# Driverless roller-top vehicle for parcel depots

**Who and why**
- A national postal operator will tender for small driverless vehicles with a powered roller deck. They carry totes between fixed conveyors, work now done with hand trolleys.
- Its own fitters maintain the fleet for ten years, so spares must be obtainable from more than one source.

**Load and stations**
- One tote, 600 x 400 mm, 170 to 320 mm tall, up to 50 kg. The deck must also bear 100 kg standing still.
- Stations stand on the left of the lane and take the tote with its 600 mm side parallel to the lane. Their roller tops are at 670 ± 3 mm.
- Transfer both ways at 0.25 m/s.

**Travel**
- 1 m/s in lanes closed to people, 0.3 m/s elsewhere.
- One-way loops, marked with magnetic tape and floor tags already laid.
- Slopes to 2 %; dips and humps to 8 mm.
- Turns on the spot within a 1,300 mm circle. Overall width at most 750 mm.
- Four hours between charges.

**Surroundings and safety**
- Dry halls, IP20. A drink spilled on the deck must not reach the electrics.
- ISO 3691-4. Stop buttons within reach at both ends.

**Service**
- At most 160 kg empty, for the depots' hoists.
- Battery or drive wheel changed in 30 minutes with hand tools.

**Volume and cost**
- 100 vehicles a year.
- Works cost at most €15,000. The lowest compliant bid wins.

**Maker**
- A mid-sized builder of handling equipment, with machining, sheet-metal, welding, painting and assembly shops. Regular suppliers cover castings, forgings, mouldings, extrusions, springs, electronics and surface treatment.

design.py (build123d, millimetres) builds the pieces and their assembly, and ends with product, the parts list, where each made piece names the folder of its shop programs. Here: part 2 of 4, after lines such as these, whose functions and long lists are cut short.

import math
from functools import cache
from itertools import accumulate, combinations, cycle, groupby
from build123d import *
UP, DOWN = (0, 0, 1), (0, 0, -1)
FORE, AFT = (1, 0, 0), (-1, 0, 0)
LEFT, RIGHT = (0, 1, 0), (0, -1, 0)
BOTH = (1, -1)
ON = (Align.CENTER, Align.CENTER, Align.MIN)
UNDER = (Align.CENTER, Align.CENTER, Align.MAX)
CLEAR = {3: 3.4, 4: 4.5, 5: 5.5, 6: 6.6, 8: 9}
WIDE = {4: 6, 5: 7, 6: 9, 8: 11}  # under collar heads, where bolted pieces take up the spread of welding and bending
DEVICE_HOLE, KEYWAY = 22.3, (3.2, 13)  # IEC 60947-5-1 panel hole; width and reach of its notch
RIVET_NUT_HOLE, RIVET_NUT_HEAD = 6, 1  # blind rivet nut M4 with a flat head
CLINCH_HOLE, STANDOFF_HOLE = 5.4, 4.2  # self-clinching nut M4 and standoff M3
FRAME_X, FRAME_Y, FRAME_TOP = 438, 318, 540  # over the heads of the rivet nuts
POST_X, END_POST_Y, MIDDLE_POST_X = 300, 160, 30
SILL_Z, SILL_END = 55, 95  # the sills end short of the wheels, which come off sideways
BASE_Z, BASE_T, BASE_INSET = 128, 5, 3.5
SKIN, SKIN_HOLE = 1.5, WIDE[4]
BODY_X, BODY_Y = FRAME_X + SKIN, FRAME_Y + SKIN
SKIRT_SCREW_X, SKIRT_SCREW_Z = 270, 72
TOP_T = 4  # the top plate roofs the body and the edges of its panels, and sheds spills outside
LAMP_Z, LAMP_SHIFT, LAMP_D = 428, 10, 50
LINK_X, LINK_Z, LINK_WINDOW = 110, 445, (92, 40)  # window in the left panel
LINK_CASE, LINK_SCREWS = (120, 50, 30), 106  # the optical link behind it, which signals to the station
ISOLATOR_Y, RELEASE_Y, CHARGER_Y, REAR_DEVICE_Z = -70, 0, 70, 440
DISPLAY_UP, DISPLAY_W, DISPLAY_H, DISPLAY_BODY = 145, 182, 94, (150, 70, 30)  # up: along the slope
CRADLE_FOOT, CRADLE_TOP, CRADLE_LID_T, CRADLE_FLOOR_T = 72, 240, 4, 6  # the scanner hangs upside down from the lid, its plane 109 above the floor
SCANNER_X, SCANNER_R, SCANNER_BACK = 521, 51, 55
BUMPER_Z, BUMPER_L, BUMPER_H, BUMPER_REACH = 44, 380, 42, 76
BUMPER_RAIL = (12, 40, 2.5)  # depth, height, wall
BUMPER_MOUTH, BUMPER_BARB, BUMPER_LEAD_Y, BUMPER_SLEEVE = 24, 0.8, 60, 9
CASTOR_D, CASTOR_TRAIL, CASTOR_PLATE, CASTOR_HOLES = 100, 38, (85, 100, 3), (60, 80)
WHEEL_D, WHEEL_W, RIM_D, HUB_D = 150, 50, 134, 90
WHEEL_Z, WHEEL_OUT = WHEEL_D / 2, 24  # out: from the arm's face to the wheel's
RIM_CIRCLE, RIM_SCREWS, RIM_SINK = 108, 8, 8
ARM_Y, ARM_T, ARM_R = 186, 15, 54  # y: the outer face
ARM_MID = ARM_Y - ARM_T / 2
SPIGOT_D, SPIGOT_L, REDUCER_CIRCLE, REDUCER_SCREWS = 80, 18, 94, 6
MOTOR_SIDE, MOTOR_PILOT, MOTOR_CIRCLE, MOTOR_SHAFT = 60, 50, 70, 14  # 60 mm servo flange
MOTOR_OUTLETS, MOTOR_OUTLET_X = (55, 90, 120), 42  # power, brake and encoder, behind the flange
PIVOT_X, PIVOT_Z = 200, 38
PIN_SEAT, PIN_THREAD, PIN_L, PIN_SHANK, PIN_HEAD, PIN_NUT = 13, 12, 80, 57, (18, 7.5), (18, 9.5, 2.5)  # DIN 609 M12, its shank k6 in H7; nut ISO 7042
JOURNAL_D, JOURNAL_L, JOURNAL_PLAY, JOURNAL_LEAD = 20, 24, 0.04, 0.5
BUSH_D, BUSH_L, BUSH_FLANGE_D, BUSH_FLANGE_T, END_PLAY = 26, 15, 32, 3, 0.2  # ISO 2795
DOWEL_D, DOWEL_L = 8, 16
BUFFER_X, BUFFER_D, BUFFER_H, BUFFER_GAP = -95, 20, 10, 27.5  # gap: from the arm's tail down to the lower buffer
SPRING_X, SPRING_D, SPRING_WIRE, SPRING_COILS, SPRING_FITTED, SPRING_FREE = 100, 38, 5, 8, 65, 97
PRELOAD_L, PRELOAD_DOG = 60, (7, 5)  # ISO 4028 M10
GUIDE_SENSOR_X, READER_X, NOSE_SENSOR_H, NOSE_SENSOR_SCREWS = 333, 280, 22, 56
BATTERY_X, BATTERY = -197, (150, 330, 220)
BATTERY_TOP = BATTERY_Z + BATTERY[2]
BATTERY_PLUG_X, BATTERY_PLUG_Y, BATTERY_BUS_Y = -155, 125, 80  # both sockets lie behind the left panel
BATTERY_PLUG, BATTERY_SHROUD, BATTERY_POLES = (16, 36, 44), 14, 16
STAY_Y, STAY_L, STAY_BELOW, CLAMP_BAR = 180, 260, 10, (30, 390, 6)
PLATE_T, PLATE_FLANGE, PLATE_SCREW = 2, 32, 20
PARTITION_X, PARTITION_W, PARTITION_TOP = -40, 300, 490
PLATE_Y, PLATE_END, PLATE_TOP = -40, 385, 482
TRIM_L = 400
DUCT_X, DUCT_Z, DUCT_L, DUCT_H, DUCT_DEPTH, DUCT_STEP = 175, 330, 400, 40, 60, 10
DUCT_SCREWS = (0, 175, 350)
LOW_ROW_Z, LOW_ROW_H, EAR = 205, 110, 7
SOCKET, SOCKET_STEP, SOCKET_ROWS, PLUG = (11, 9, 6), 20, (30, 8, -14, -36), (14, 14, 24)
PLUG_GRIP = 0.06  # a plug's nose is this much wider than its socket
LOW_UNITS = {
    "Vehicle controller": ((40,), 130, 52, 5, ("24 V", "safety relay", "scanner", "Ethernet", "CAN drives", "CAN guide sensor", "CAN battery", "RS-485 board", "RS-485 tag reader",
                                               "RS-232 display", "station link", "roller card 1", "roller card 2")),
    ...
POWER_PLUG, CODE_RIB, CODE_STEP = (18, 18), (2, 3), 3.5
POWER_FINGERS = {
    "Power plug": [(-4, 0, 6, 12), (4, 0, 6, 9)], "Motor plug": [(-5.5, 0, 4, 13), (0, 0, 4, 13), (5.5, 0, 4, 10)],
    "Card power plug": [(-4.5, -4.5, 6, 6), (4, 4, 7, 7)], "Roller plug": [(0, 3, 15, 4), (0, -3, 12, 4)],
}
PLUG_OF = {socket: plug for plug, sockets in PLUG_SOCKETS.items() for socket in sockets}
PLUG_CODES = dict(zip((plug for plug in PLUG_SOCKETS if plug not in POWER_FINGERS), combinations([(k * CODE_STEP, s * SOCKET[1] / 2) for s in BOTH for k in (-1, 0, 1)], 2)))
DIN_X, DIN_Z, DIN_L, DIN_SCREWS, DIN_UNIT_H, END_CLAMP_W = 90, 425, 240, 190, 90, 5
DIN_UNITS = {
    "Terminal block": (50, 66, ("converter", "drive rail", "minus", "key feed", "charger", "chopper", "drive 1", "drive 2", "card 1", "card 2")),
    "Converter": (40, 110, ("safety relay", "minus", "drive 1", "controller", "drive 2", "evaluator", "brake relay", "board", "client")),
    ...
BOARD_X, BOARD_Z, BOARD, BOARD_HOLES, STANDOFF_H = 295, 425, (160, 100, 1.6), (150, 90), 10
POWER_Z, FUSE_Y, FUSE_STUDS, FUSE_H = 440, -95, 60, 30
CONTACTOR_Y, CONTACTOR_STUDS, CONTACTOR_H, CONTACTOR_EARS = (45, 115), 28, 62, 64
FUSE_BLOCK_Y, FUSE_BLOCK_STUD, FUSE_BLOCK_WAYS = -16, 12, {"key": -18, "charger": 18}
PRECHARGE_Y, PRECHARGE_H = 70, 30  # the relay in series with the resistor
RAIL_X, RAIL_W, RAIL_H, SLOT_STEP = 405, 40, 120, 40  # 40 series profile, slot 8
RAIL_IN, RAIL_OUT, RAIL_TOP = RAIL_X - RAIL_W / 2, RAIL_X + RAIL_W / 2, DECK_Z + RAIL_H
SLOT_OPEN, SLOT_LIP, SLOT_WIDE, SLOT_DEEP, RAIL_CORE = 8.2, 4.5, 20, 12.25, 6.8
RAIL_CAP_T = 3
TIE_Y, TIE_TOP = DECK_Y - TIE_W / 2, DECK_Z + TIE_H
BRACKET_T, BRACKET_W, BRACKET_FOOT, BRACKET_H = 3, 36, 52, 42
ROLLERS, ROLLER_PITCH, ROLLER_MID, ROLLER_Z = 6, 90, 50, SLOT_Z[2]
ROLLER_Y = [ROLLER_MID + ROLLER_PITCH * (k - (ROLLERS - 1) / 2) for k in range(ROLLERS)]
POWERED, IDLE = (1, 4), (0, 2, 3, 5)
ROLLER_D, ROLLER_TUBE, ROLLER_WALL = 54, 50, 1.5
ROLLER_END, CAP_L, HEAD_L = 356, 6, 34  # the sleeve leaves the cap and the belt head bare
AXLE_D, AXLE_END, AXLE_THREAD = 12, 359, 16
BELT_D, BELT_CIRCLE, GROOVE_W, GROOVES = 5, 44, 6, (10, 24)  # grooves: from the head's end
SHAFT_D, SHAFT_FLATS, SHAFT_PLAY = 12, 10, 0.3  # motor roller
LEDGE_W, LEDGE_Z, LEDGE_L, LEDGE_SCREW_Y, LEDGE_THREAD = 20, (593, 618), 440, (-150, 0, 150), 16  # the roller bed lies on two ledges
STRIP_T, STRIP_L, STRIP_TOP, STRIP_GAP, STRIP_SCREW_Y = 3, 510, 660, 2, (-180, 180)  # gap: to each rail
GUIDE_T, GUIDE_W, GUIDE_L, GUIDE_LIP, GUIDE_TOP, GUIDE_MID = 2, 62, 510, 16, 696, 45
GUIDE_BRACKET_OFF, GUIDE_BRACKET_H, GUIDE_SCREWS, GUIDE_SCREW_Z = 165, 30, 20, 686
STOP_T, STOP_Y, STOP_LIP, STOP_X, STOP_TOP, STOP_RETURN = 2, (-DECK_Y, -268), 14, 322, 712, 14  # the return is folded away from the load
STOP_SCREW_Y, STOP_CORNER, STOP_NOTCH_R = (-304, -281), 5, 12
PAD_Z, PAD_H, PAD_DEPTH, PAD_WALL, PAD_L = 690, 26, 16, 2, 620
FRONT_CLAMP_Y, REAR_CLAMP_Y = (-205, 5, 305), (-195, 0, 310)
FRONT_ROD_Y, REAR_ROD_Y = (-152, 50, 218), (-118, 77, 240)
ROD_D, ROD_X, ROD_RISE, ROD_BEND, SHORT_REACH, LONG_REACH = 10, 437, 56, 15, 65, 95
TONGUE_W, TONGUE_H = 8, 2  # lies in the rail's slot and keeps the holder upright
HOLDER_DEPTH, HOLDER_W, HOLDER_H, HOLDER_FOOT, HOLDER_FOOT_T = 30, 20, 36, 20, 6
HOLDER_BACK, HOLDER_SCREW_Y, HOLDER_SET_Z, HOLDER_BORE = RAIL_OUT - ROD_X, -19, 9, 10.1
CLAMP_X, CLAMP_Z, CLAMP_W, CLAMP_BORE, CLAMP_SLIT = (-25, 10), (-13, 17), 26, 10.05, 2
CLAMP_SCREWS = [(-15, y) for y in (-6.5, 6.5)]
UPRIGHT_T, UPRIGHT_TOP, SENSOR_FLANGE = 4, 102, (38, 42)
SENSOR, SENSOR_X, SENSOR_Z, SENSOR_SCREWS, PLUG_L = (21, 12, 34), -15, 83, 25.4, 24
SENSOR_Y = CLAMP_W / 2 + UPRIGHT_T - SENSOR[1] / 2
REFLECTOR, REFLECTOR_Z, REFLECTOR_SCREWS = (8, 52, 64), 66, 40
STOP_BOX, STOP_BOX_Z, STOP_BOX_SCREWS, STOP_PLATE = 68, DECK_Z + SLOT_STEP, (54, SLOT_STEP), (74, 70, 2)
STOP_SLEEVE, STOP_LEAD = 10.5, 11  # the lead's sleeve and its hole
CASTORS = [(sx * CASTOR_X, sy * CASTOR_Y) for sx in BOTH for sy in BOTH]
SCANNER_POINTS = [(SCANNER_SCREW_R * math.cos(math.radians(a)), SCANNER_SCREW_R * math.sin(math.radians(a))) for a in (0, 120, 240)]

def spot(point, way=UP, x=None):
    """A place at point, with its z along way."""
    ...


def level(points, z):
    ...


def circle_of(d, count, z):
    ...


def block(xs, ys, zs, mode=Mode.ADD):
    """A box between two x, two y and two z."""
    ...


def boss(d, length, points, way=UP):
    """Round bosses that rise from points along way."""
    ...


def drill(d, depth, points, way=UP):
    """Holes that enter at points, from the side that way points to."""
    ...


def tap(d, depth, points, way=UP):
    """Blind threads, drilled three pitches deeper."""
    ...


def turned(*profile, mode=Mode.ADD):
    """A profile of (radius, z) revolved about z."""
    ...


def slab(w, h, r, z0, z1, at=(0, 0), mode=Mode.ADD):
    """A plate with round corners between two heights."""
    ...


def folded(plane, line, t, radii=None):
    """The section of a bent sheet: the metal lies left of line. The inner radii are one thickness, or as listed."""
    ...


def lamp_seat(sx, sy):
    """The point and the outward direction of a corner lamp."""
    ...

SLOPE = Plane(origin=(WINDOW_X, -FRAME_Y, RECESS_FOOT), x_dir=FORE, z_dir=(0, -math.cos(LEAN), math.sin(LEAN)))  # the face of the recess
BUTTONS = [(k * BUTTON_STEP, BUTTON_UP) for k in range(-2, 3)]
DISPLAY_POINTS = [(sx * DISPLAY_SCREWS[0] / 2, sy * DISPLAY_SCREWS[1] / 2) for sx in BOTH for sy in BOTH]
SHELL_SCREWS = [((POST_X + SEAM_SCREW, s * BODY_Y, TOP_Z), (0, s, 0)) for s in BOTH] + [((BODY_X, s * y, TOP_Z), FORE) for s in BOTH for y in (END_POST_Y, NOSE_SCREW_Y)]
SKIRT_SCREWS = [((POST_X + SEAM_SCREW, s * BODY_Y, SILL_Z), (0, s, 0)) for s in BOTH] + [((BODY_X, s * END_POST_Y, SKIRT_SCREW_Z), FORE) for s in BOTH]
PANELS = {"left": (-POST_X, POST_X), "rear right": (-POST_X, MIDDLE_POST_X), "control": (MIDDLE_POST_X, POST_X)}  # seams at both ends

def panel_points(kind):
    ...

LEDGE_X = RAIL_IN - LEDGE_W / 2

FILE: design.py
def make_axle_strip():
    line = [(AXLE_END, STRIP_TOP), (AXLE_END, LEDGE_Z[1]), (RAIL_IN - STRIP_GAP, LEDGE_Z[1])]
    with BuildPart() as strip:
        extrude(folded(Plane.XZ, line, STRIP_T), STRIP_L / 2, both=True)
        drill(WIDE[6], STRIP_T, [(LEDGE_X, y, LEDGE_Z[1]) for y in STRIP_SCREW_Y], DOWN)  # the screws are driven from above, between the rollers
        with BuildSketch(Plane.YZ.offset(AXLE_END)):  # open slots: each roller lifts out by itself, and those of the motor rollers take the shafts' flats
            for rollers, d, width in ((IDLE, 8, CLEAR[8]), (POWERED, SHAFT_D, SHAFT_FLATS + SHAFT_PLAY)):
                with Locations(*[(ROLLER_Y[k] - ROLLER_MID, ROLLER_Z - d / 2 - 0.1) for k in rollers]):
                    RectangleRounded(width, 2 * (STRIP_TOP - ROLLER_Z), 2, align=(Align.CENTER, Align.MIN))
        extrude(amount=STRIP_T, mode=Mode.SUBTRACT)
    return strip.part


def make_load_guide():
    clear = 2 * GUIDE_T + 0.5  # each lip ends short of the next one's bend
    with BuildPart() as guide:
        for plane, span, length in ((Plane.XZ, GUIDE_W, GUIDE_L), (Plane.YZ, GUIDE_L, GUIDE_W)):
            line = [(span / 2, -GUIDE_LIP), (span / 2, 0), (-span / 2, 0), (-span / 2, -GUIDE_LIP)]
            extrude(folded(plane, line, GUIDE_T), length / 2 - clear, both=True)
        drill(CLEAR[4], GUIDE_T, [(GUIDE_W / 2, s * GUIDE_BRACKET_OFF + k * GUIDE_SCREWS / 2, GUIDE_SCREW_Z - GUIDE_TOP) for s in BOTH for k in BOTH], FORE)
    return guide.part


def make_guide_bracket():
    line = [(-RAIL_W / 2, GUIDE_BRACKET_H), (-RAIL_W / 2, 0), (10, 0)]
    with BuildPart() as bracket:
        extrude(folded(Plane.XZ, line, BRACKET_T), BRACKET_W / 2, both=True)
        drill(CLEAR[6], BRACKET_T, [(0, 0, BRACKET_T)])
        drill(CLEAR[4], BRACKET_T, [(-RAIL_W / 2, s * GUIDE_SCREWS / 2, GUIDE_SCREW_Z - RAIL_TOP) for s in BOTH], AFT)
    return bracket.part


def make_load_stop():
    outer, inner = STOP_Y
    shoulder = RAIL_TOP + STOP_LIP
    line = [(outer + STOP_T, RAIL_TOP + STOP_T - STOP_LIP), (outer + STOP_T, RAIL_TOP), (inner, RAIL_TOP), (inner, STOP_TOP), (inner - STOP_RETURN, STOP_TOP)]
    with BuildPart() as stop:
        extrude(folded(Plane.YZ, line, STOP_T), RAIL_OUT, both=True)
        for s in BOTH:  # the wall is low over the rails, and the lip hangs between them
            block((s * STOP_X, s * RAIL_OUT), STOP_Y, (shoulder, STOP_TOP), Mode.SUBTRACT)
            block((s * (RAIL_IN - STOP_T), s * RAIL_OUT), (outer, outer + 2 * STOP_T + 0.5), (RAIL_TOP - STOP_LIP, shoulder), Mode.SUBTRACT)
        across = lambda: [e for e in stop.edges().filter_by(GeomType.LINE) if abs(e.length - STOP_T) < 0.01]
        fillet([e for e in across() if abs(e.center().Z - shoulder) < 0.01 and abs(e.center().X) < STOP_X + 1], STOP_NOTCH_R)
        wall_ends = [e for e in across() if abs(e.center().Z - shoulder) < 0.01 and abs(e.center().X) > RAIL_IN]
        fillet(wall_ends + [e for e in across() if abs(e.center().Y - inner + STOP_RETURN) < 0.01], STOP_CORNER)
        drill(CLEAR[6], STOP_T, [(s * RAIL_X, y, RAIL_TOP + STOP_T) for s in BOTH for y in STOP_SCREW_Y])
    return stop.part


def make_stop_plate():
    w, h, t = STOP_PLATE
    with BuildPart() as plate:
        slab(w, h, 5, 0, t)
        drill(CLEAR[4], t, [(s * STOP_BOX_SCREWS[0] / 2, s * STOP_BOX_SCREWS[1] / 2, t) for s in BOTH])
        drill(STOP_LEAD, t, [(0, 0, t)])
    return plate.part


# ---------------------------------------------------------------- light barrier posts; +x is outward

HOLDER_FRONT = HOLDER_BACK + HOLDER_DEPTH


def make_rod_holder():
    high = (-HOLDER_H / 2, HOLDER_H / 2)
    with BuildPart() as holder:
        block((HOLDER_BACK, HOLDER_FRONT), (-HOLDER_W / 2, HOLDER_W / 2), high)
        block((HOLDER_BACK, HOLDER_BACK + HOLDER_FOOT_T), (-HOLDER_W / 2 - HOLDER_FOOT, 0), high)
        block((HOLDER_BACK - TONGUE_H, HOLDER_BACK), (-HOLDER_W / 2, HOLDER_W / 2), (-TONGUE_W / 2, TONGUE_W / 2))
        drill(HOLDER_BORE, HOLDER_H, [(0, 0, HOLDER_H / 2)])
        drill(CLEAR[6], HOLDER_FOOT_T, [(HOLDER_BACK, HOLDER_SCREW_Y, 0)], AFT)
        drill(5, HOLDER_FRONT, [(HOLDER_FRONT, 0, s * HOLDER_SET_Z) for s in BOTH], FORE)
    return holder.part


def sensor_rod(reach):
    with BuildPart() as rod:
        with BuildLine() as path:
            FilletPolyline((0, 0, -HOLDER_H / 2), (0, 0, ROD_RISE), (0, reach, ROD_RISE), radius=ROD_BEND)
        with BuildSketch(Plane.XY.offset(-HOLDER_H / 2)):
            Circle(ROD_D / 2)
        sweep(path=path.wire())
    return rod.part


def make_short_rod():
    return sensor_rod(SHORT_REACH)


def make_long_rod():
    return sensor_rod(LONG_REACH)


def make_rod_clamp():
    wide = (-CLAMP_W / 2, CLAMP_W / 2)
    with BuildPart() as clamp:
        block(CLAMP_X, wide, CLAMP_Z)
        drill(CLAMP_BORE, CLAMP_W, [(0, CLAMP_W / 2, 0)], LEFT)
        block((CLAMP_X[0], 0), wide, (-CLAMP_SLIT / 2, CLAMP_SLIT / 2), Mode.SUBTRACT)
        drill(CLEAR[4], CLAMP_Z[1], level(CLAMP_SCREWS, CLAMP_Z[1]))
        drill(4, -CLAMP_Z[0], level(CLAMP_SCREWS, 0))
    return clamp.part


def upright():
    line = [(CLAMP_X[0] + 2, CLAMP_Z[1]), (CLAMP_X[1], CLAMP_Z[1]), (CLAMP_X[1], UPRIGHT_TOP)]
    extrude(folded(Plane.XZ, line, UPRIGHT_T), CLAMP_W / 2, both=True)
    drill(CLEAR[4], UPRIGHT_T, level(CLAMP_SCREWS, CLAMP_Z[1] + UPRIGHT_T))


SENSOR_POINTS = [(SENSOR_X + 6, SENSOR_Z + s * SENSOR_SCREWS / 2) for s in BOTH]  # x, z


def make_sensor_bracket():
    length, height = SENSOR_FLANGE
    side = CLAMP_W / 2 + 2 * UPRIGHT_T
    with BuildPart() as bracket:
        upright()
        line = [(CLAMP_X[1], 0), (CLAMP_X[1], side), (CLAMP_X[1] - length, side)]
        extrude(folded(Plane.XY.offset(UPRIGHT_TOP - height), line, UPRIGHT_T), height, dir=UP)
        drill(3, UPRIGHT_T, [(x, side, z) for x, z in SENSOR_POINTS], LEFT)
    return bracket.part


def make_reflector_bracket():
    with BuildPart() as bracket:
        upright()
        drill(CLEAR[3], UPRIGHT_T, [(CLAMP_X[1], 0, REFLECTOR_Z + s * REFLECTOR_SCREWS / 2) for s in BOTH], FORE)
    return bracket.part


# ---------------------------------------------------------------- standard fasteners

HEADS = {"ISO4762": {3: (5.5, 3), 4: (7, 4), 5: (8.5, 5), 6: (10, 6), 8: (13, 8)}, "ISO7380": {3: (5.7, 1.65), 4: (7.6, 2.2), 5: (9.5, 2.75), 6: (10.5, 3.3), 8: (14, 4.4)}}
COLLARS = {4: (9.4, 0.8), 5: (11.8, 1), 6: (13.6, 1.2), 8: (17.8, 1.5)}  # ISO 7380-2
KEYS = {"ISO4762": {3: 2.5, 4: 3, 5: 4, 6: 5, 8: 6}, "ISO7380": {3: 2, 4: 2.5, 5: 3, 6: 4, 8: 5}}


def hexagon(flats, z0, z1, mode=Mode.ADD):
    with BuildSketch(Plane.XY.offset(z0), mode=Mode.PRIVATE) as outline:
        RegularPolygon(flats / 2, 6, major_radius=False)
    extrude(outline.sketch, z1 - z0, dir=UP, mode=mode)


@cache
def make_screw(standard, d, length):
    (across, high), tip = HEADS[standard][d], min(0.12 * d, 0.6)
    r = across / 2
    head = [(r, 0.9 * high), (r - 0.1 * high, high)] if standard == "ISO4762" else [(r, 0.15 * high), (0.9 * r, 0.4 * high), (0.7 * r, 0.75 * high), (0.44 * r, high)]
    with BuildPart() as screw:
        turned((0, -length), (d / 2 - tip, -length), (d / 2, tip - length), (d / 2, 0), (r, 0), *head, (0, high))
        hexagon(KEYS[standard][d], 0.45 * high, high, Mode.SUBTRACT)
    return screw.part


@cache
def make_collar_screw(d, length):
    across, high = COLLARS[d]
    with BuildPart() as screw:
        add(make_screw("ISO7380", d, length))
        turned((d / 2, 0), (across / 2, 0), (across / 2, high), (d / 2, high))
    return screw.part


def make_preload_screw():
    dog, long = PRELOAD_DOG
    with BuildPart() as screw:  # its origin is the shoulder of the dog point
        turned((0, -long), (dog / 2 - 0.4, -long), (dog / 2, 0.4 - long), (dog / 2, 0), (4.4, 0), (5, 0.6), (5, PRELOAD_L - long), (0, PRELOAD_L - long))
        hexagon(5, PRELOAD_L - long - 6, PRELOAD_L - long, Mode.SUBTRACT)
    return screw.part


def make_dowel():
    with BuildPart() as dowel:
        Cylinder(DOWEL_D / 2, DOWEL_L, align=ON)
        chamfer(dowel.edges().filter_by(GeomType.CIRCLE), 0.8)
    return dowel.part


def make_hexagon_bolt(d, length, flats, high):
    with BuildPart() as bolt:
        turned((0, -length), (d / 2 - 0.6, -length), (d / 2, 0.6 - length), (d / 2, 0), (0, 0))
        hexagon(flats, 0, high)
    return bolt.part


def make_pivot_pin():
    with BuildPart() as bolt:
        add(make_hexagon_bolt(PIN_THREAD, PIN_L, *PIN_HEAD))
        turned((0, -PIN_SHANK), (PIN_THREAD / 2, -PIN_SHANK), (PIN_SEAT / 2, 1 - PIN_SHANK), (PIN_SEAT / 2, 0), (0, 0))
    return bolt.part


def make_set_screw(d, length):
    with BuildPart() as screw:
        turned((0, -length), (d / 2 - 0.6, -length), (d / 2, 0.6 - length), (d / 2, 0), (0, 0))
        hexagon(d / 2, -2.5, 0, Mode.SUBTRACT)
    return screw.part


def make_nut(d, flats, high, collar=0):
    with BuildPart() as nut:
        hexagon(flats, 0, high)
        if collar:
            turned((0, high), (0.47 * flats, high), (0.4 * flats, high + collar), (0, high + collar))
        Hole(d / 2)
    return nut.part


def make_stay():
    with BuildPart() as rod:
        Cylinder(4, STAY_L, align=UNDER)
    return rod.part


def make_slot_nut(d):
    with BuildPart() as nut:
        with BuildSketch(Plane.YZ):
            half = [(4.35, -6.4), (6.75, -4), (6.75, 0), (3.9, 0), (3.9, 1.2)]
            Polygon(*half, *[(-y, z) for y, z in half[::-1]], align=None)
        extrude(amount=11, both=True)
        Hole(d / 2)
    return nut.part


def make_ring_nut():
    with BuildPart() as nut:
        Cylinder(14.3, 5, align=ON)
        Hole(11)
        with PolarLocations(14.6, 6):
            Hole(1.2)
    return nut.part


def make_standoff():
    with BuildPart() as standoff:
        Cylinder(STANDOFF_HOLE / 2, PLATE_T + STANDOFF_H, align=ON)
        Hole(1.5)
    return standoff.part


def make_clinch_nut():
    with BuildPart() as nut:
        turned((2, -0.9), (CLINCH_HOLE / 2, -0.9), (CLINCH_HOLE / 2, 0), (3.95, 0), (3.95, 2), (2, 2))
    return nut.part


def make_rivet_nut():
    body, length = 5.9, 10
    with BuildPart() as nut:  # drawn as sold; setting folds its neck to a collar behind the tube's wall
        Cylinder(4.5, RIVET_NUT_HEAD, align=ON)
        Cylinder(body / 2, length, align=UNDER)
        chamfer(nut.faces().sort_by(Axis.Z)[0].edges(), 0.4)
        with Locations((0, 0, -length / 2 - 0.3)):
            with PolarLocations(body / 2, 24):  # straight knurl
                Box(0.3, 0.06 * body, length - 0.6, mode=Mode.SUBTRACT)
        Hole(2)
        drill(4.7, 6.5, [(0, 0, RIVET_NUT_HEAD)])
    return nut.part


def make_edge_trim():
    with BuildPart() as trim:
        with BuildSketch(Plane.YZ):
            with Locations((0, -2.5)):
                RectangleRounded(PLATE_T + 4, 9, 2.5)
            Rectangle(PLATE_T, 9, align=(Align.CENTER, Align.MAX), mode=Mode.SUBTRACT)
        extrude(amount=TRIM_L, dir=AFT)
    return trim.part


def make_grommet(hole, bore, t):
    r, flange = hole / 2 + {20: 1.2, 30: 2.5, 40: 4}[hole], 2.2
    with BuildPart() as grommet:
        turned((bore / 2, flange), (r - 1, flange), (r, 0), (hole / 2, 0), (hole / 2, -t), (r, -t), (r - 1, -t - flange), (bore / 2, -t - flange))
    return grommet.part


def make_sealing_grommet(circle, sizes):
    """Closed but for one tight hole to each lead."""
    with BuildPart() as grommet:
        add(make_grommet(30, 24, TOP_T))
        boss(25, TOP_T + 4.4, [(0, 0, 2.2)], DOWN)
        for d, point in zip(sizes, circle_of(circle, len(sizes), 2.2)):
            drill(d, 3 * TOP_T, [point])
    return grommet.part


def make_eye_bolt():
    with BuildPart() as eye:  # DIN 580 M10
        turned((0, -17), (4, -17), (5, -16), (5, 0), (12.5, 0), (12.5, 3.6), (3, 8), (0, 8))
        with Locations(spot((0, 0, 22.5), LEFT)):
            Torus(17.5, 5)
    return eye.part


def make_bush():
    bore, outside, length, flange, t = JOURNAL_D, BUSH_D, BUSH_L, BUSH_FLANGE_D, BUSH_FLANGE_T
    with BuildPart() as bush:
        turned((bore / 2 + 0.4, t - length), (outside / 2 - 0.4, t - length), (outside / 2, t - length + 0.4), (outside / 2, 0), (flange / 2, 0), (flange / 2, t),
               (bore / 2 + 0.4, t), (bore / 2, t - 0.4), (bore / 2, t - length + 0.4))
    return bush.part


def make_buffer():
    with BuildPart() as buffer:
        Cylinder(BUFFER_D / 2, BUFFER_H, align=ON)
        boss(6, 10, [(0, 0, 0)], DOWN)
    return buffer.part


def make_load_buffer():
    with BuildPart() as buffer:
        with BuildSketch(Plane.YZ):
            for inset, mode in ((0, Mode.ADD), (PAD_WALL, Mode.SUBTRACT)):
                with BuildLine():
                    r, centre = PAD_H / 2 - inset, PAD_DEPTH - PAD_H / 2
                    Polyline((centre, r), (inset, r), (inset, -r), (centre, -r))
                    ThreePointArc((centre, -r), (centre + r, 0), (centre, r))
                make_face(mode=mode)
        extrude(amount=PAD_L / 2, both=True)
    return buffer.part


def make_belt():
    with BuildPart() as belt:
        with BuildLine() as middle:
            r = BELT_CIRCLE / 2
            Line((0, r), (ROLLER_PITCH, r))
            ThreePointArc((ROLLER_PITCH, r), (ROLLER_PITCH + r, 0), (ROLLER_PITCH, -r))
            Line((ROLLER_PITCH, -r), (0, -r))
            ThreePointArc((0, -r), (-r, 0), (0, r))
        with BuildSketch(Plane(origin=(0, r, 0), z_dir=FORE)):
            Circle(BELT_D / 2)
        sweep(path=middle.wire())
    return belt.part


def make_rail_cap():
    with BuildPart() as cap:
        slab(RAIL_W, RAIL_H, 3, 0, RAIL_CAP_T)
        boss(RAIL_CORE + 0.08, 10, [(0, k * SLOT_STEP, 0) for k in (-1, 0, 1)], DOWN)
    return cap.part


# ---------------------------------------------------------------- castors and drive units

CASTOR_AXLE = (-CASTOR_TRAIL, 0, CASTOR_D / 2 - BASE_Z)


def make_castor_plate():
    w, length, t = CASTOR_PLATE
    with BuildPart() as plate:
        slab(w, length, 7.5, -t, 0)
        with GridLocations(*CASTOR_HOLES, 2, 2):
            Hole(CLEAR[8] / 2)
        turned((0, -t), (23, -t), (29, -7.5), (6, -7.5), (6, -15.7), (9, -15.7), (6, -18.7), (0, -18.7))  # upper race and king pin
    return plate.part


def make_castor_fork():
    with BuildPart() as fork:
        extrude(folded(Plane.YZ, [(24.5, -100), (24.5, -13), (-24.5, -13), (-24.5, -100)], 2.5), CASTOR_D, both=True)
        with BuildSketch(Plane.XZ):
            with Locations(CASTOR_AXLE[::2]):
                Circle(13)
            with Locations((0, -18)):
                Rectangle(64, 10)
            make_hull()
        extrude(amount=CASTOR_D, both=True, mode=Mode.INTERSECT)
        turned((0, -13), (32, -13), (29, -7.7), (0, -7.7))  # lower race
        drill(12.2, 20, [(0, 0, 0)])
        with Locations(spot(CASTOR_AXLE, LEFT)):  # axle bolt, its head and its nut
            Cylinder(5, 60)
            with Locations((0, 0, 27.5), (0, 0, -27.5)):
                Cylinder(8.5, 6)
    return fork.part


def make_castor_wheel():
    r = CASTOR_D / 2
    half = [(5.1, 21.8), (11, 21.8), (11, 6.5), (33, 6.5), (33, 15), (38, 16), (r - 4, 16), (r, 12)]
    with BuildPart() as wheel:
        turned(*half, *[(x, -z) for x, z in half[::-1]])
    return wheel.part


MOTOR_POINTS = [(sx * MOTOR_CIRCLE / math.sqrt(8), sy * MOTOR_CIRCLE / math.sqrt(8)) for sx in BOTH for sy in BOTH]
ROTOR = [(7, 30), (7, -16), (15, -16), (15, -64), (7, -64), (7, -86), (21, -86), (21, -91), (4, -91), (4, -116), (16, -116), (16, -118)]  # shaft, magnets, brake disc, code disc


def make_servo_case():
    with BuildPart() as case:
        slab(MOTOR_SIDE, MOTOR_SIDE, 7, -8, 0)
        boss(MOTOR_PILOT - 0.02, 3, [(0, 0, 0)])
        with BuildSketch(Plane.XY.offset(-8)) as body:  # stator and brake
            Rectangle(MOTOR_SIDE, MOTOR_SIDE)
            chamfer(body.vertices(), 18)
        extrude(amount=-100)
        boss(54, 22, [(0, 0, -108)], DOWN)  # encoder cap
        for z in MOTOR_OUTLETS:  # sockets
            block((20, MOTOR_OUTLET_X), (-9, 9), (-z - 8, -z + 8))
        drill(CLEAR[5], 8, level(MOTOR_POINTS, 0))
        turned((0, 4), (7.05, 4), (7.05, -15.9), (15.5, -15.9), (15.5, -64.1), (7.05, -64.1), (7.05, -85.7),
               (22, -85.7), (22, -91.3), (4.5, -91.3), (4.5, -114), (18, -114), (18, -121), (0, -121), mode=Mode.SUBTRACT)
    return case.part


def make_servo_rotor():
    with BuildPart() as rotor:
        turned((0, ROTOR[0][1]), *ROTOR, (0, ROTOR[-1][1]))
        block((0, MOTOR_SHAFT / 2 + 2), (-2.5, 2.5), (8, 28))  # key DIN 6885 5 x 5
    return rotor.part


def make_reducer_housing():
    spigot, pilot = SPIGOT_D / 2 - 0.02, MOTOR_PILOT / 2 + 0.01
    with BuildPart() as housing:
        turned((pilot, -SPIGOT_L), (spigot - 1, -SPIGOT_L), (spigot, 1 - SPIGOT_L), (spigot, 0), (53, 0), (53, 12), (32, 12), (32, 16), (30, 16), (30, 54), (32, 54), (32, 57),
               (6.05, 57), (6.05, 17.1), (14.05, 17.1), (14.05, -12.1), (10, -12.1), (10, -14), (pilot, -14))
        drill(5, 12, circle_of(REDUCER_CIRCLE, REDUCER_SCREWS, 12))
        drill(5, 12, level(MOTOR_POINTS, -SPIGOT_L), DOWN)
    return housing.part


def make_reducer_input():
    with BuildPart() as sun:
        turned((MOTOR_SHAFT / 2, -12), (14, -12), (14, 17), (6, 17), (6, 62), (0, 62), (0, 13), (MOTOR_SHAFT / 2, 13))
        block((0, MOTOR_SHAFT / 2 + 2.3), (-2.5, 2.5), (-12, 13), Mode.SUBTRACT)
    return sun.part


def make_reducer_hub():
    r, end = HUB_D / 2 - 0.02, WHEEL_OUT + WHEEL_W
    with BuildPart() as hub:
        turned((39, 14), (61, 14), (61, WHEEL_OUT), (r, WHEEL_OUT), (r, end - 1), (r - 1, end), (0, end), (0, 63), (39, 63), (39, 44), (36, 44), (36, 26), (39, 26))
        drill(5, 10, circle_of(RIM_CIRCLE, RIM_SCREWS, WHEEL_OUT))
    return hub.part


def make_reducer_bearing():
    with BuildPart() as bearing:  # 6812
        turned((30.03, 0.05), (33, 0.05), (33, 0.4), (36, 0.4), (36, 0), (39, 0), (39, 10), (36, 10), (36, 9.6), (33, 9.6), (33, 9.95), (30.03, 9.95))
    return bearing.part


def make_wheel_rim():
    with BuildPart() as rim:
        Cylinder(RIM_D / 2, WHEEL_W, align=ON)
        Hole(HUB_D / 2)
        chamfer([e for e in rim.edges().filter_by(GeomType.CIRCLE) if e.radius < RIM_D / 2 - 1], 1)
        with Locations(*circle_of(RIM_CIRCLE, RIM_SCREWS, WHEEL_W)):
            CounterBoreHole(CLEAR[5] / 2, 5, RIM_SINK)
    return rim.part


def make_tyre():
    shoulder = WHEEL_D / 2 - 0.6  # the tread is crowned
    with BuildPart() as tyre:
        turned((RIM_D / 2, 0), (shoulder - 2, 0), (shoulder, 2), (WHEEL_D / 2, WHEEL_W / 2), (shoulder, WHEEL_W - 2), (shoulder - 2, WHEEL_W), (RIM_D / 2, WHEEL_W))
    return tyre.part


# ---------------------------------------------------------------- rollers

MOTOR_ROLLER_END = AXLE_END + 11
SLEEVE_SPAN = (CAP_L - ROLLER_END, ROLLER_END - HEAD_L)  # along the roller


def roller_shell(*inside):
    """Tube, sleeve and belt grooves round an inside of (radius, z), from the belt head on."""
    tube, sleeve, (start, end) = ROLLER_TUBE / 2, ROLLER_D / 2, SLEEVE_SPAN
    turned((tube, -ROLLER_END), (tube, start), (sleeve, start), (sleeve, end), (tube, end), (tube, ROLLER_END), *inside)
    with BuildSketch(Plane.XZ, mode=Mode.PRIVATE) as grooves:
        with Locations(*[((BELT_CIRCLE - BELT_D) / 2, ROLLER_END - z) for z in GROOVES]):
            SlotOverall(4 * GROOVE_W, GROOVE_W, align=(Align.MIN, Align.CENTER))
    revolve(grooves.sketch, Axis.Z, mode=Mode.SUBTRACT)


def make_roller_tube():
    bearing, bore = AXLE_D / 2 + 0.05, ROLLER_TUBE / 2 - ROLLER_WALL
    with BuildPart() as tube:
        roller_shell((bearing, ROLLER_END), (bearing, 310), (bore, 310), (bore, -335), (bearing, -335), (bearing, -ROLLER_END))
    return tube.part


def make_roller_axle():
    with BuildPart() as axle:
        Cylinder(AXLE_D / 2, 2 * AXLE_END)
        for s in BOTH:
            tap(8, AXLE_THREAD, [(0, 0, s * AXLE_END)], (0, 0, s))
        boss(AXLE_D + 4, 5, [(0, 0, 304.8), (0, 0, -334.8)])  # the bearings stand against these rings
    return axle.part


def make_roller_motor():
    with BuildPart() as motor:  # the shaft, with brake, stator and planetary gear
        r = SHAFT_D / 2
        turned((0, -MOTOR_ROLLER_END), (r, -MOTOR_ROLLER_END), (r, -AXLE_END), (8.5, -AXLE_END), (8.5, -339.8), (22, -339.8), (22, -190), (20, -190), (20, -100.2), (8.5, -100.2),
               (8.5, -80), (5, -80), (5, 300), (8.5, 300), (8.5, AXLE_END), (r, AXLE_END), (r, MOTOR_ROLLER_END), (0, MOTOR_ROLLER_END))
        for s in BOTH:
            for side in BOTH:
                block((side * SHAFT_FLATS / 2, side * SHAFT_D), (-r, r), (s * AXLE_END, s * MOTOR_ROLLER_END), Mode.SUBTRACT)
    return motor.part


def make_roller_drum():
    bore = ROLLER_TUBE / 2 - ROLLER_WALL
    with BuildPart() as drum:
        roller_shell((8.55, ROLLER_END), (8.55, 310), (bore, 310), (bore, -85), (8.55, -85), (8.55, -100), (bore, -100), (bore, -340), (8.55, -340), (8.55, -ROLLER_END))
    return drum.part


# ---------------------------------------------------------------- sensors and controls


def scanner_plan(r, z0, z1):
    with BuildSketch(Plane.XY.offset(z0), mode=Mode.PRIVATE) as plan:
        with BuildLine():
            Polyline((0, r), (-SCANNER_BACK, r), (-SCANNER_BACK, -r), (0, -r))
            ThreePointArc((0, -r), (r, 0), (0, r))
        make_face()
    extrude(plan.sketch, z1 - z0, dir=UP)


CONSOLE_X, CONSOLE_Z, CONSOLE_W = (36, 53), (88, 104, 116), 32  # the status display, which slopes out of the hood's collar; z: foot, front edge, top


def make_scanner_base():
    with BuildPart() as base:
        scanner_plan(SCANNER_R - 1, 0, 18)
        drill(5, 9, level(SCANNER_POINTS, 0), DOWN)
    return base.part


def make_scanner_housing():
    with BuildPart() as housing:
        scanner_plan(SCANNER_R, 18, 100)
        fillet(housing.edges().group_by(Axis.Z)[-1], 3)
        block((CONSOLE_X[0], SCANNER_R), (-CONSOLE_W / 2, CONSOLE_W / 2), (CONSOLE_Z[0], 100), Mode.SUBTRACT)
    return housing.part


def make_scanner_hood():
    with BuildPart() as hood:
        turned((0, 100), (47, 100), (47, 108), (44, 112), (36, 114), (46, 148), (47, 148), (47, 152), (44, 155), (0, 155))
        (back, front), (foot, edge, top) = CONSOLE_X, CONSOLE_Z
        with BuildSketch(Plane.XZ):
            Polygon((back, foot), (front, foot), (front, edge), (back + 4, top), (back, top), align=None)
        extrude(amount=CONSOLE_W / 2, both=True)
        for s in BOTH:  # screw wells
            drill(5, 2, [(0, s * 47, 104)], (0, s, 0))
    return hood.part


def bumper_outline(grow):
    """The bumper's section, from the rail outward."""
    r = BUMPER_H / 2 + grow
    with BuildSketch(mode=Mode.PRIVATE) as outline:
        with Locations((BUMPER_RAIL[0], 0)):
            Rectangle(BUMPER_REACH - BUMPER_RAIL[0] + grow, 2 * r, align=(Align.MIN, Align.CENTER))
        fillet(outline.vertices().group_by(Axis.X)[-1], r - 2)
    return outline.sketch


def make_safety_edge():
    depth, height, wall = BUMPER_RAIL
    with BuildPart() as edge:
        with BuildSketch():
            add(bumper_outline(0))
            with Locations((44, 0)):
                RectangleRounded(54, BUMPER_H - 8, 14, mode=Mode.SUBTRACT)
            with Locations(*[(x, s * BUMPER_H / 2) for x in (24, 46) for s in BOTH]):
                Circle(1.5)
            lip, neck = depth - wall, BUMPER_MOUTH / 2
            rib = [(depth, neck - 3), (depth, neck), (lip, neck), (lip, neck + BUMPER_BARB), (lip - 4, neck - 1), (lip - 4, neck - 3)]
            for s in BOTH:  # two ribs clip into the rail from the front; the lead leaves straight back between them
                Polygon(*[(x, s * y) for x, y in rib][::s], align=None)
        extrude(amount=BUMPER_L / 2, both=True)
    return edge.part


def make_edge_cap():
    with BuildPart() as cap:
        extrude(bumper_outline(2), 8, dir=UP)
        block((2, BUMPER_RAIL[0]), (-BUMPER_RAIL[1] / 2, BUMPER_RAIL[1] / 2), (0, 4))
        slab(54, BUMPER_H - 8, 14, -8, 0, (44, 0))
    return cap.part

def make_lamp_base():
    with BuildPart() as base:
        turned((0, 10), (LAMP_D / 2 - 4, 10), (LAMP_D / 2 - 4, 16), (LAMP_D / 2, 16), (LAMP_D / 2, 0), (11, 0), (11, -14), (10, -14), (10, -40), (0, -40))
    return base.part


def make_lamp_lens():
    with BuildPart() as lens:
        boss(LAMP_D - 2, 26, [(0, 0, 16)])
        fillet(lens.edges().group_by(Axis.Z)[-1], 19)
        boss(LAMP_D - 8, 6, [(0, 0, 10)])
    return lens.part


def device_head(d, high):
    """The bezel and M22 barrel of a panel device."""
    turned((0, high), (d / 2 - 1.5, high), (d / 2, high - 1.5), (d / 2, 0), (11, 0), (11, -14), (10, -14), (10, -20), (0, -20))


def lug():
    """Lies in the notch of a keyed panel hole."""
    block((-1.5, 1.5), (10, KEYWAY[1] - 0.3), (-SKIN, 0))


BEZEL_H, GUARD_H = 10, 18  # the release button's guard stands 5 beyond its cap


def make_button_bezel(high):
    with BuildPart() as bezel:
        device_head(30, high)
        drill(24, high - 4, [(0, 0, high)])
    return bezel.part


def make_button_cap():
    with BuildPart() as cap:
        boss(24, 9, [(0, 0, 4)])
        fillet(cap.edges().group_by(Axis.Z)[-1], 1.5)
    return cap.part


BLOCK_BACK, TERMINAL_OFF, CONTACT_W = 45, 6, 10


def make_contact_block(count):
    with BuildPart() as contacts:
        slab(3 * CONTACT_W + 4, 36, 2, -24, -14)
        drill(20, 6, [(0, 0, -14)])
        block((-count * CONTACT_W / 2, count * CONTACT_W / 2), (-17, 17), (-BLOCK_BACK, -24))
        drill(6, 3, [((k - (count - 1) / 2) * CONTACT_W, s * TERMINAL_OFF, -BLOCK_BACK) for k in range(count) for s in BOTH], DOWN)
    return contacts.part


def make_key_switch():
    with BuildPart() as switch:
        device_head(30, 10)
        lug()
        drill(19, 4, [(0, 0, 10)])
    return switch.part


def make_key():
    with BuildPart() as key:
        boss(19, 5, [(0, 0, 6)])
        block((-1, 1), (-4, 4), (11, 20))
        with BuildSketch(Plane.YZ):
            with Locations((0, 27)):
                RectangleRounded(22, 18, 7)
            with Locations((0, 31)):
                Circle(2.5, mode=Mode.SUBTRACT)
        extrude(amount=1, both=True)
    return key.part


def make_buzzer():
    with BuildPart() as buzzer:
        device_head(29, 5)
        boss(20, BLOCK_BACK - 20, [(0, 0, -20)], DOWN)
        drill(2, 2, circle_of(14, 6, 5))
        drill(4, 3, [(0, s * TERMINAL_OFF, -BLOCK_BACK) for s in BOTH], DOWN)
    return buzzer.part


def make_isolator():
    with BuildPart() as isolator:
        slab(56, 50, 6, -SKIN - 38, -SKIN)
        boss(22, 12, [(0, 0, -SKIN)])
        lug()
        drill(12, 10, [(0, 0, 12 - SKIN)])
        boss(8, 12, [(s * 15, 0, -SKIN - 38) for s in BOTH], DOWN)
    return isolator.part


def make_isolator_knob():
    with BuildPart() as knob:
        boss(30, 6, [(0, 0, 12 - SKIN)])
        boss(12, 10, [(0, 0, 12 - SKIN)], DOWN)
        slab(10, 44, 4, 18 - SKIN, 32)
    return knob.part


def make_charge_socket():
    with BuildPart() as socket:
        device_head(34, 12)
        lug()
        drill(22, 4, [(0, 0, 12)])
        drill(3.5, 16, circle_of(11, 3, 8))  # the live contacts lie deep in these holes
    return socket.part


SCREEN = (124, 38)


def make_display_case():
    with BuildPart() as case:
        slab(DISPLAY_W, DISPLAY_H, 4, 0, 10)
        slab(*DISPLAY_BODY[:2], 2, -DISPLAY_BODY[2], 0)
        slab(DISPLAY_W - 8, DISPLAY_H - 24, 2, 9, 10, (0, -8), Mode.SUBTRACT)
        drill(3, 8, level(DISPLAY_POINTS, 0), DOWN)
    return case.part


def make_display_keys():
    with BuildPart() as keys:
        slab(DISPLAY_W - 8, DISPLAY_H - 24, 2, 9, 10, (0, -8))
        slab(*SCREEN, 1, 9, 10, (0, 3), Mode.SUBTRACT)
        with BuildSketch(Plane.XY.offset(10)):
            with Locations((0, -30)):
                with GridLocations(14, 1, 12, 1):
                    RectangleRounded(10, 12, 2)
            with Locations((0, 3)):
                with GridLocations(148, 14, 2, 3):
                    RectangleRounded(12, 10, 2)
        extrude(amount=1.2)
    return keys.part


def make_display_screen():
    with BuildPart() as screen:
        slab(*SCREEN, 1, 9, 10, (0, 3))
    return screen.part


STOP_BASE_H, STOP_BOX_H, STOP_WALL = 37, 54, 2.5


def make_stop_box():
    with BuildPart() as box:
        slab(STOP_BOX, STOP_BOX, 6, 0, STOP_BASE_H)
        slab(STOP_BOX - 2 * STOP_WALL, STOP_BOX - 2 * STOP_WALL, 4, STOP_WALL, STOP_BASE_H, mode=Mode.SUBTRACT)
        drill(CLEAR[4], STOP_WALL, [(s * STOP_BOX_SCREWS[0] / 2, s * STOP_BOX_SCREWS[1] / 2, STOP_WALL) for s in BOTH])
        drill(STOP_SLEEVE, STOP_WALL, [(0, 0, STOP_WALL)])
    return box.part


def make_sleeve(d, bore, length):
    with BuildPart() as sleeve:
        boss(d, length, [(0, 0, 0)], DOWN)
        boss(d + 4.5, 1.5, [(0, 0, 0)])
        Hole(bore / 2)
    return sleeve.part


def make_stop_lid():
    with BuildPart() as lid:
        slab(STOP_BOX, STOP_BOX, 6, STOP_BASE_H, STOP_BOX_H)
        fillet(lid.edges().group_by(Axis.Z)[-1], 3)
        slab(STOP_BOX - 2 * STOP_WALL, STOP_BOX - 2 * STOP_WALL, 4, STOP_BASE_H, STOP_BOX_H - 3, mode=Mode.SUBTRACT)
        boss(58, 1, [(0, 0, STOP_BOX_H)])  # legend disc
        drill(22, 4, [(0, 0, STOP_BOX_H + 1)])
        drill(5.5, 1.5, [(sx * 26, sy * 26, STOP_BOX_H) for sx in BOTH for sy in BOTH])
    return lid.part


def make_stop_collar():
    with BuildPart() as collar:  # with its two contact blocks
        turned((0, 14), (15, 14), (15, STOP_BOX_H - 3), (11, STOP_BOX_H - 3), (11, STOP_BOX_H + 1), (14.5, STOP_BOX_H + 1), (14.5, 66), (9.1, 66), (9.1, 56), (0, 56))
    return collar.part


def make_stop_head():
    with BuildPart() as head:
        turned((0, 61), (9, 61), (9, 71), (15, 71), (19, 77), (19, 84), (16, 86), (0, 87))
    return head.part


def make_photocell():
    length, width, height = SENSOR
    with BuildPart() as cell:
        Box(length, width, height)
        chamfer(cell.edges().filter_by(Axis.Y).group_by(Axis.X)[0], 3)
        drill(8, 0.6, [(-length / 2, 0, s * 6) for s in BOTH], AFT)  # lenses
        drill(3.2, width, [(x - SENSOR_X, width / 2, z - SENSOR_Z) for x, z in SENSOR_POINTS], LEFT)
    return cell.part


def make_photocell_lamp():
    with BuildPart() as lamp:
        slab(9, 8, 2, SENSOR[2] / 2, SENSOR[2] / 2 + 2.5, (2, 0))
    return lamp.part


def make_photocell_plug():
    top = -SENSOR[2] / 2
    with BuildPart() as plug:
        turned((0, top), (4, top), (4, top - 3), (5, top - 3), (5, top - 16), (3.5, top - PLUG_L), (0, top - PLUG_L))
    return plug.part


def make_reflector():
    t, width, height = REFLECTOR
    with BuildPart() as reflector:
        slab(width, height, 3, 0, t)
        slab(width - 6, height - 14, 2, t - 0.8, t, (0, 4), Mode.SUBTRACT)  # the prisms
        for s in BOTH:
            block((s * 8, s * 19), (-height / 2, 5 - height / 2), (0, t), Mode.SUBTRACT)
        drill(3, 6.8, [(0, s * REFLECTOR_SCREWS / 2, 0) for s in BOTH], DOWN)
    return reflector.part


AERIAL_STEM = 22


def make_aerial(disc):
    with BuildPart() as aerial:
        turned((0, -10), (3, -10), (3, 0), (AERIAL_STEM / 2, 0), (AERIAL_STEM / 2, 36), (disc / 2, 36), (disc / 2, 39), (20, 40), (16, 52), (9, 62), (5.5, 64), (5.5, 79), (4, 81), (0, 81))
    return aerial.part


LINK_POINTS = [(s * LINK_SCREWS / 2, 0) for s in BOTH]


def make_station_link():
    length, height, depth = LINK_CASE
    with BuildPart() as link:
        slab(length, height, 3, -depth, 0)
        slab(*LINK_WINDOW, 2, -6, 0, mode=Mode.SUBTRACT)
        drill(18, 1.5, [(s * 18, 0, -6) for s in BOTH])  # lenses
        drill(3, 8, level(LINK_POINTS, 0))
    return link.part


def make_nose_sensor(length, width):
    with BuildPart() as sensor:
        slab(length, width, 4, -NOSE_SENSOR_H, 0)
        drill(4, 9, [(0, s * NOSE_SENSOR_SCREWS / 2, 0) for s in BOTH])
    return sensor.part


# ---------------------------------------------------------------- battery and switchgear


def plug_nose(kind, grip=0):
    """The section of a plug's nose, and of its socket."""
    with BuildSketch(mode=Mode.PRIVATE) as nose:
        for x, y, width, height in POWER_FINGERS.get(kind, [(0, 0, *SOCKET[:2])]):
            with Locations((x, y)):
                Rectangle(width + grip, height)
        if kind in PLUG_CODES:
            with Locations(*PLUG_CODES[kind], Location((SOCKET[0] / 2, 0), 90)):
                Rectangle(*CODE_RIB)
    return nose.sketch


def socket_for(kind, place):
    """A socket that opens along the z of its place."""
    extrude(place * plug_nose(kind), SOCKET[2], dir=DOWN, mode=Mode.SUBTRACT)


def make_plug(kind):
    with BuildPart() as plug:
        extrude(plug_nose(kind, PLUG_GRIP), SOCKET[2], dir=DOWN)
        chamfer(plug.edges().group_by(Axis.Z)[0], 0.5)
        slab(*(POWER_PLUG if kind in POWER_FINGERS else PLUG[:2]), 2, 0, PLUG[2])
        chamfer(plug.edges().group_by(Axis.Z)[-1], 1.5)
    return plug.part


def make_battery():
    (width, length, height), top = BATTERY_PLUG, BATTERY[2]
    with BuildPart() as battery:
        Box(*BATTERY, align=ON)
        fillet(battery.edges(), 4)
        middle = (BATTERY_PLUG_X - BATTERY_X, BATTERY_PLUG_Y)
        slab(width + 6, length + 6, 4, top, top + BATTERY_SHROUD, middle)  # the poles lie deep in this shroud
        slab(width, length, 2, top, top + BATTERY_SHROUD, middle, Mode.SUBTRACT)
        boss(3, BATTERY_SHROUD, [(middle[0] + width / 2, middle[1] + length / 4, top)])  # key
        socket_for("CAN plug", Pos(middle[0], BATTERY_BUS_Y, top))
    return battery.part


def make_battery_plug():
    width, length, height = BATTERY_PLUG
    with BuildPart() as plug:
        slab(width + PLUG_GRIP, length, 2, 0, height)
        drill(3.2, BATTERY_SHROUD + 1, [(width / 2, length / 4, 0)], DOWN)
    return plug.part


def eared_case(width, height, depth, ears):
    """A case on a foot plate, with a screw hole above and below."""
    slab(min(width, 30), ears + 12, 3, 0, 3)
    slab(width, height, 2, 0, depth)
    drill(CLEAR[4], 3, [(0, s * ears / 2, 3) for s in BOTH])


def socket_places(name):
    """Each socket of a unit in the low row, as its column's offset toward the nose and its row."""
    xs, width, depth, columns, sockets = LOW_UNITS[name]
    return {socket: ((k % columns - (columns - 1) / 2) * SOCKET_STEP, k // columns) for k, socket in enumerate(sockets)}


def low_case(name):
    xs, width, depth, columns, sockets = LOW_UNITS[name]
    eared_case(width, LOW_ROW_H, depth, LOW_ROW_H + 2 * EAR)
    for socket, (x, row) in socket_places(name).items():
        socket_for(PLUG_OF[socket], Pos(-x, SOCKET_ROWS[row], depth))
    return depth


def make_controller():
    with BuildPart() as unit:
        front = low_case("Vehicle controller")
        with Locations((0, -40, front)):
            with GridLocations(9, 1, 13, 1):  # fins
                Box(2.5, 24, 8, align=ON)
    return unit.part


def make_servo_drive():
    with BuildPart() as unit:
        front = low_case("Servo drive")
        with Locations((22, 0, front / 2)):
            with GridLocations(1, 12, 1, 8):  # cooling slots
                Box(6, 5, 56, mode=Mode.SUBTRACT)
    return unit.part


def make_roller_card():
    with BuildPart() as unit:
        front = low_case("Roller card")
        slab(24, 16, 1, front - 2, front, (0, -40), Mode.SUBTRACT)  # speed switches
    return unit.part


def make_wireless_client():
    with BuildPart() as unit:
        low_case("Wireless client")
    return unit.part


def make_fuse():
    with BuildPart() as fuse:
        eared_case(84, 36, FUSE_H - 10, CONTACTOR_EARS)
        boss(8, 10, [(s * FUSE_STUDS / 2, 0, FUSE_H - 10) for s in BOTH])
        slab(40, 16, 2, FUSE_H - 10, FUSE_H - 3)
    return fuse.part


def make_fuse_block():
    front = FUSE_H - 10
    with BuildPart() as fuses:
        eared_case(56, 48, front, CONTACTOR_EARS)
        boss(8, 10, [(0, FUSE_BLOCK_STUD, front)])
        for x in FUSE_BLOCK_WAYS.values():  # blade fuses, over their outlets
            slab(14, 5, 1, front, front + 8, (x, -2))
    return fuses.part


def make_resistor(width, depth):
    """A power resistor in a finned case."""
    with BuildPart() as resistor:
        eared_case(width, 44, depth, CONTACTOR_EARS)
        with Locations((0, 0, depth)):
            with GridLocations(6, 1, width // 12 * 2 - 1, 1):
                Box(2, 44, 3, align=UNDER, mode=Mode.SUBTRACT)
    return resistor.part


def make_precharge_relay():
    with BuildPart() as relay:
        eared_case(30, 44, PRECHARGE_H, CONTACTOR_EARS)
        chamfer(relay.edges().group_by(Axis.Z)[-1], 1)
    return relay.part


def make_contactor():
    with BuildPart() as contactor:
        eared_case(48, 48, 14, CONTACTOR_EARS)
        boss(46, CONTACTOR_H - 24, [(0, 0, 14)])
        boss(8, 10, [(0, s * CONTACTOR_STUDS / 2, CONTACTOR_H - 10) for s in BOTH])
    return contactor.part


def make_din_rail():
    half = [(12.5, 1), (12.5, 7.5), (17.5, 7.5), (17.5, 6.5), (13.5, 6.5), (13.5, 0)]  # TS 35 x 7.5
    with BuildPart() as rail:
        with BuildSketch(Plane.YZ):
            Polygon(*half, *[(-y, z) for y, z in half[::-1]], align=None)
        extrude(amount=DIN_L / 2, both=True)
        drill(CLEAR[4], 1, [(s * DIN_SCREWS / 2, 0, 1) for s in BOTH])
    return rail.part


def rail_catches(length):
    """The catches that snap on the mounting rail."""
    with BuildSketch(Plane.YZ, mode=Mode.PRIVATE) as catches:
        for s in BOTH:
            Polygon(*[(s * y, z) for y, z in ((17.5, 7.5), (17.5, 6.5), (16.7, 6.5), (16.7, 5), (18, 1), (19, 1), (19, 7.5))][::s], align=None)
    extrude(catches.sketch, length / 2, both=True)


def make_end_clamp():
    with BuildPart() as clamp:
        block((-END_CLAMP_W / 2, END_CLAMP_W / 2), (-24, 24), (7.5, 35))
        rail_catches(END_CLAMP_W)
    return clamp.part


def make_din_unit(name):
    width, depth, terminals = DIN_UNITS[name]
    with BuildPart() as unit:
        block((-width / 2, width / 2), (-DIN_UNIT_H / 2, DIN_UNIT_H / 2), (7.5, depth - 15))
        block((-width / 2, width / 2), (-DIN_UNIT_H / 4, DIN_UNIT_H / 4), (depth - 15, depth))
        drill(4, 3, [(k * width / 4, s * 34, depth - 15) for k in (-1, 0, 1) for s in BOTH])  # terminal screws
        rail_catches(width - 8)
    return unit.part


def make_duct():
    with BuildPart() as duct:
        Box(DUCT_L, DUCT_H, DUCT_DEPTH, align=ON)
        block((-DUCT_L / 2, DUCT_L / 2), (2 - DUCT_H / 2, DUCT_H / 2 - 2), (2, DUCT_DEPTH), Mode.SUBTRACT)
        with Locations((0, 0, 7)):
            with GridLocations(DUCT_STEP, 1, DUCT_L // DUCT_STEP - 2, 1):
                Box(7, DUCT_H, DUCT_DEPTH, align=ON, mode=Mode.SUBTRACT)
        drill(CLEAR[4], 2, [(x - DUCT_X, 0, 2) for x in DUCT_SCREWS])
    return duct.part


def make_duct_lid():
    with BuildPart() as lid:
        block((-DUCT_L / 2, DUCT_L / 2), (-DUCT_H / 2 - 1.5, DUCT_H / 2 + 1.5), (DUCT_DEPTH - 5, DUCT_DEPTH + 1.5))
        Box(DUCT_L, DUCT_H, DUCT_DEPTH, align=ON, mode=Mode.SUBTRACT)
    return lid.part


# ---------------------------------------------------------------- where the copies stand; a fastener's z is the way it comes from

HERE, HALF_TURN = Location(), Rot(0, 0, 180)
SIDES = {"left": 1, "right": -1}


def on_plate(x, z, off=0):
    return spot((x, PLATE_Y + off, z), LEFT, AFT)


def on_partition(y, z, off=0):
    return spot((PARTITION_X - PLATE_T - off, y, z), AFT, RIGHT)


def upright_at(x, y, z):
    """A place at the front or rear, with its x outward."""
    return spot((x, y, z), UP, FORE if x > 0 else AFT)


def spots(points, way=UP, frames=(HERE,)):
    return [frame * spot(p, way) for frame in frames for p in points]


def in_slot(point, way):
    return spot(Vector(point) - Vector(way) * SLOT_LIP, way, LEFT)


DRIVES = [spot((0, s * ARM_Y, WHEEL_Z), (0, s, 0), FORE) for s in BOTH]
MOTORS = [d * Pos(0, 0, -SPIGOT_L) for d in DRIVES]
HUBS = [d * Rot(0, 0, 180 / RIM_SCREWS) for d in DRIVES]  # drawn turned by half a pitch: with the arm fully down, the lowest rim screws then stand above the level floor; as the wheel rolls they pass 1 mm below it, still 16 mm above the tyre's foot
WHEELS = [h * Pos(0, 0, WHEEL_OUT) for h in HUBS]
ARMS = [spot((0, s * ARM_MID, WHEEL_Z), RIGHT, FORE) for s in BOTH]
BLOCKS = [Pos(PIVOT_X, s * ARM_MID, PIVOT_Z) for s in BOTH]
SPRING_AT = [(SPRING_X, s * ARM_MID) for s in BOTH]
SWIVELS = [Pos(x, y, BASE_Z) for x, y in CASTORS]
ROLLER_AT = [spot((0, y, ROLLER_Z), FORE, LEFT) for y in ROLLER_Y]
IDLERS, MOTOR_ROLLERS = [ROLLER_AT[k] for k in IDLE], [ROLLER_AT[k] for k in POWERED]
BELTS = [(k + step, k, groove) for k in POWERED for step, groove in zip((-1, 1), GROOVES)]  # idler, motor roller, groove
STRIPS = [Pos(0, ROLLER_MID, 0) * turn for turn in (HERE, HALF_TURN)]
CORNERS = [upright_at(sx * RAIL_IN, sy * TIE_Y, TIE_TOP) for sx in BOTH for sy in BOTH]
GUIDE_BRACKETS = [upright_at(sx * RAIL_X, GUIDE_MID + s * GUIDE_BRACKET_OFF, RAIL_TOP) for sx in BOTH for s in BOTH]
POSTS = [(ROD_X, *ys) for ys in zip(FRONT_ROD_Y, FRONT_CLAMP_Y)] + [(-ROD_X, *ys) for ys in zip(REAR_ROD_Y, REAR_CLAMP_Y)]
RODS = [spot((x, rod, ROLLER_Z), UP, FORE if beam > rod else AFT) for x, rod, beam in POSTS]
HOLDERS = [upright_at(x, rod, ROLLER_Z) for x, rod, beam in POSTS]
CLAMPS = [upright_at(x, beam, ROLLER_Z + ROD_RISE) for x, rod, beam in POSTS]
CELLS = [c * Pos(SENSOR_X, SENSOR_Y, SENSOR_Z) for c in CLAMPS[:3]]
LAMPS = [spot(*lamp_seat(sx, sy)) for sx in BOTH for sy in BOTH]
CONTROLS = [SLOPE.location * Pos(*p) for p in BUTTONS]  # key, white, green, white, buzzer
DISPLAY = SLOPE.location * Pos(0, DISPLAY_UP)
ISOLATOR, RELEASE, CHARGER = (spot((-BODY_X, y, REAR_DEVICE_Z), AFT, RIGHT) for y in (ISOLATOR_Y, RELEASE_Y, CHARGER_Y))
STOP_FEET = [spot((s * RAIL_OUT, 0, STOP_BOX_Z), (s, 0, 0), (0, s, 0)) for s in BOTH]
STOPS = [foot * Pos(0, 0, STOP_PLATE[2]) for foot in STOP_FEET]
STOP_POINTS = [(s * STOP_BOX_SCREWS[0] / 2, s * STOP_BOX_SCREWS[1] / 2) for s in BOTH]
LINK = spot((LINK_X, FRAME_Y, LINK_Z), LEFT, AFT)
SCANNER = spot((SCANNER_X, 0, CRADLE_TOP), DOWN, FORE)
BUMPER = spot((BODY_X, 0, BUMPER_Z), LEFT, FORE)
BEHIND_SKIN = spot((0, 0, -SKIN), DOWN)
PANEL_SEATS = ([turn * spot(*seat) for turn in (HERE, HALF_TURN) for seat in SHELL_SCREWS]
               + [turn * spot((x, -BODY_Y, z), RIGHT) for kind, turn in zip(PANELS, (HALF_TURN, HERE, HERE)) for x, z in panel_points(kind)])
SKIRT_SEATS = [turn * spot(*seat) for turn in (HERE, HALF_TURN) for seat in SKIRT_SCREWS + [((s * SKIRT_SCREW_X, -BODY_Y, SILL_Z), RIGHT) for s in BOTH]]
BUMPER_SEATS = spots([(BODY_X, s * END_POST_Y, BUMPER_Z) for s in BOTH], FORE)
GUIDE_SEATS = spots([(BRACKET_T - RAIL_W / 2, s * GUIDE_SCREWS / 2, GUIDE_SCREW_Z - RAIL_TOP) for s in BOTH], FORE, GUIDE_BRACKETS)
PLUGS = [(PLUG_OF[socket], f"{name}-{k}", on_plate(x + dx, LOW_ROW_Z + SOCKET_ROWS[row], depth))  # kind, unit, place
         for name, (xs, width, depth, *_) in LOW_UNITS.items() for k, x in enumerate(xs, 1) for socket, (dx, row) in socket_places(name).items()]
PLUGS.append(("CAN plug", "Battery-1", Pos(BATTERY_PLUG_X, BATTERY_BUS_Y, BATTERY_TOP)))
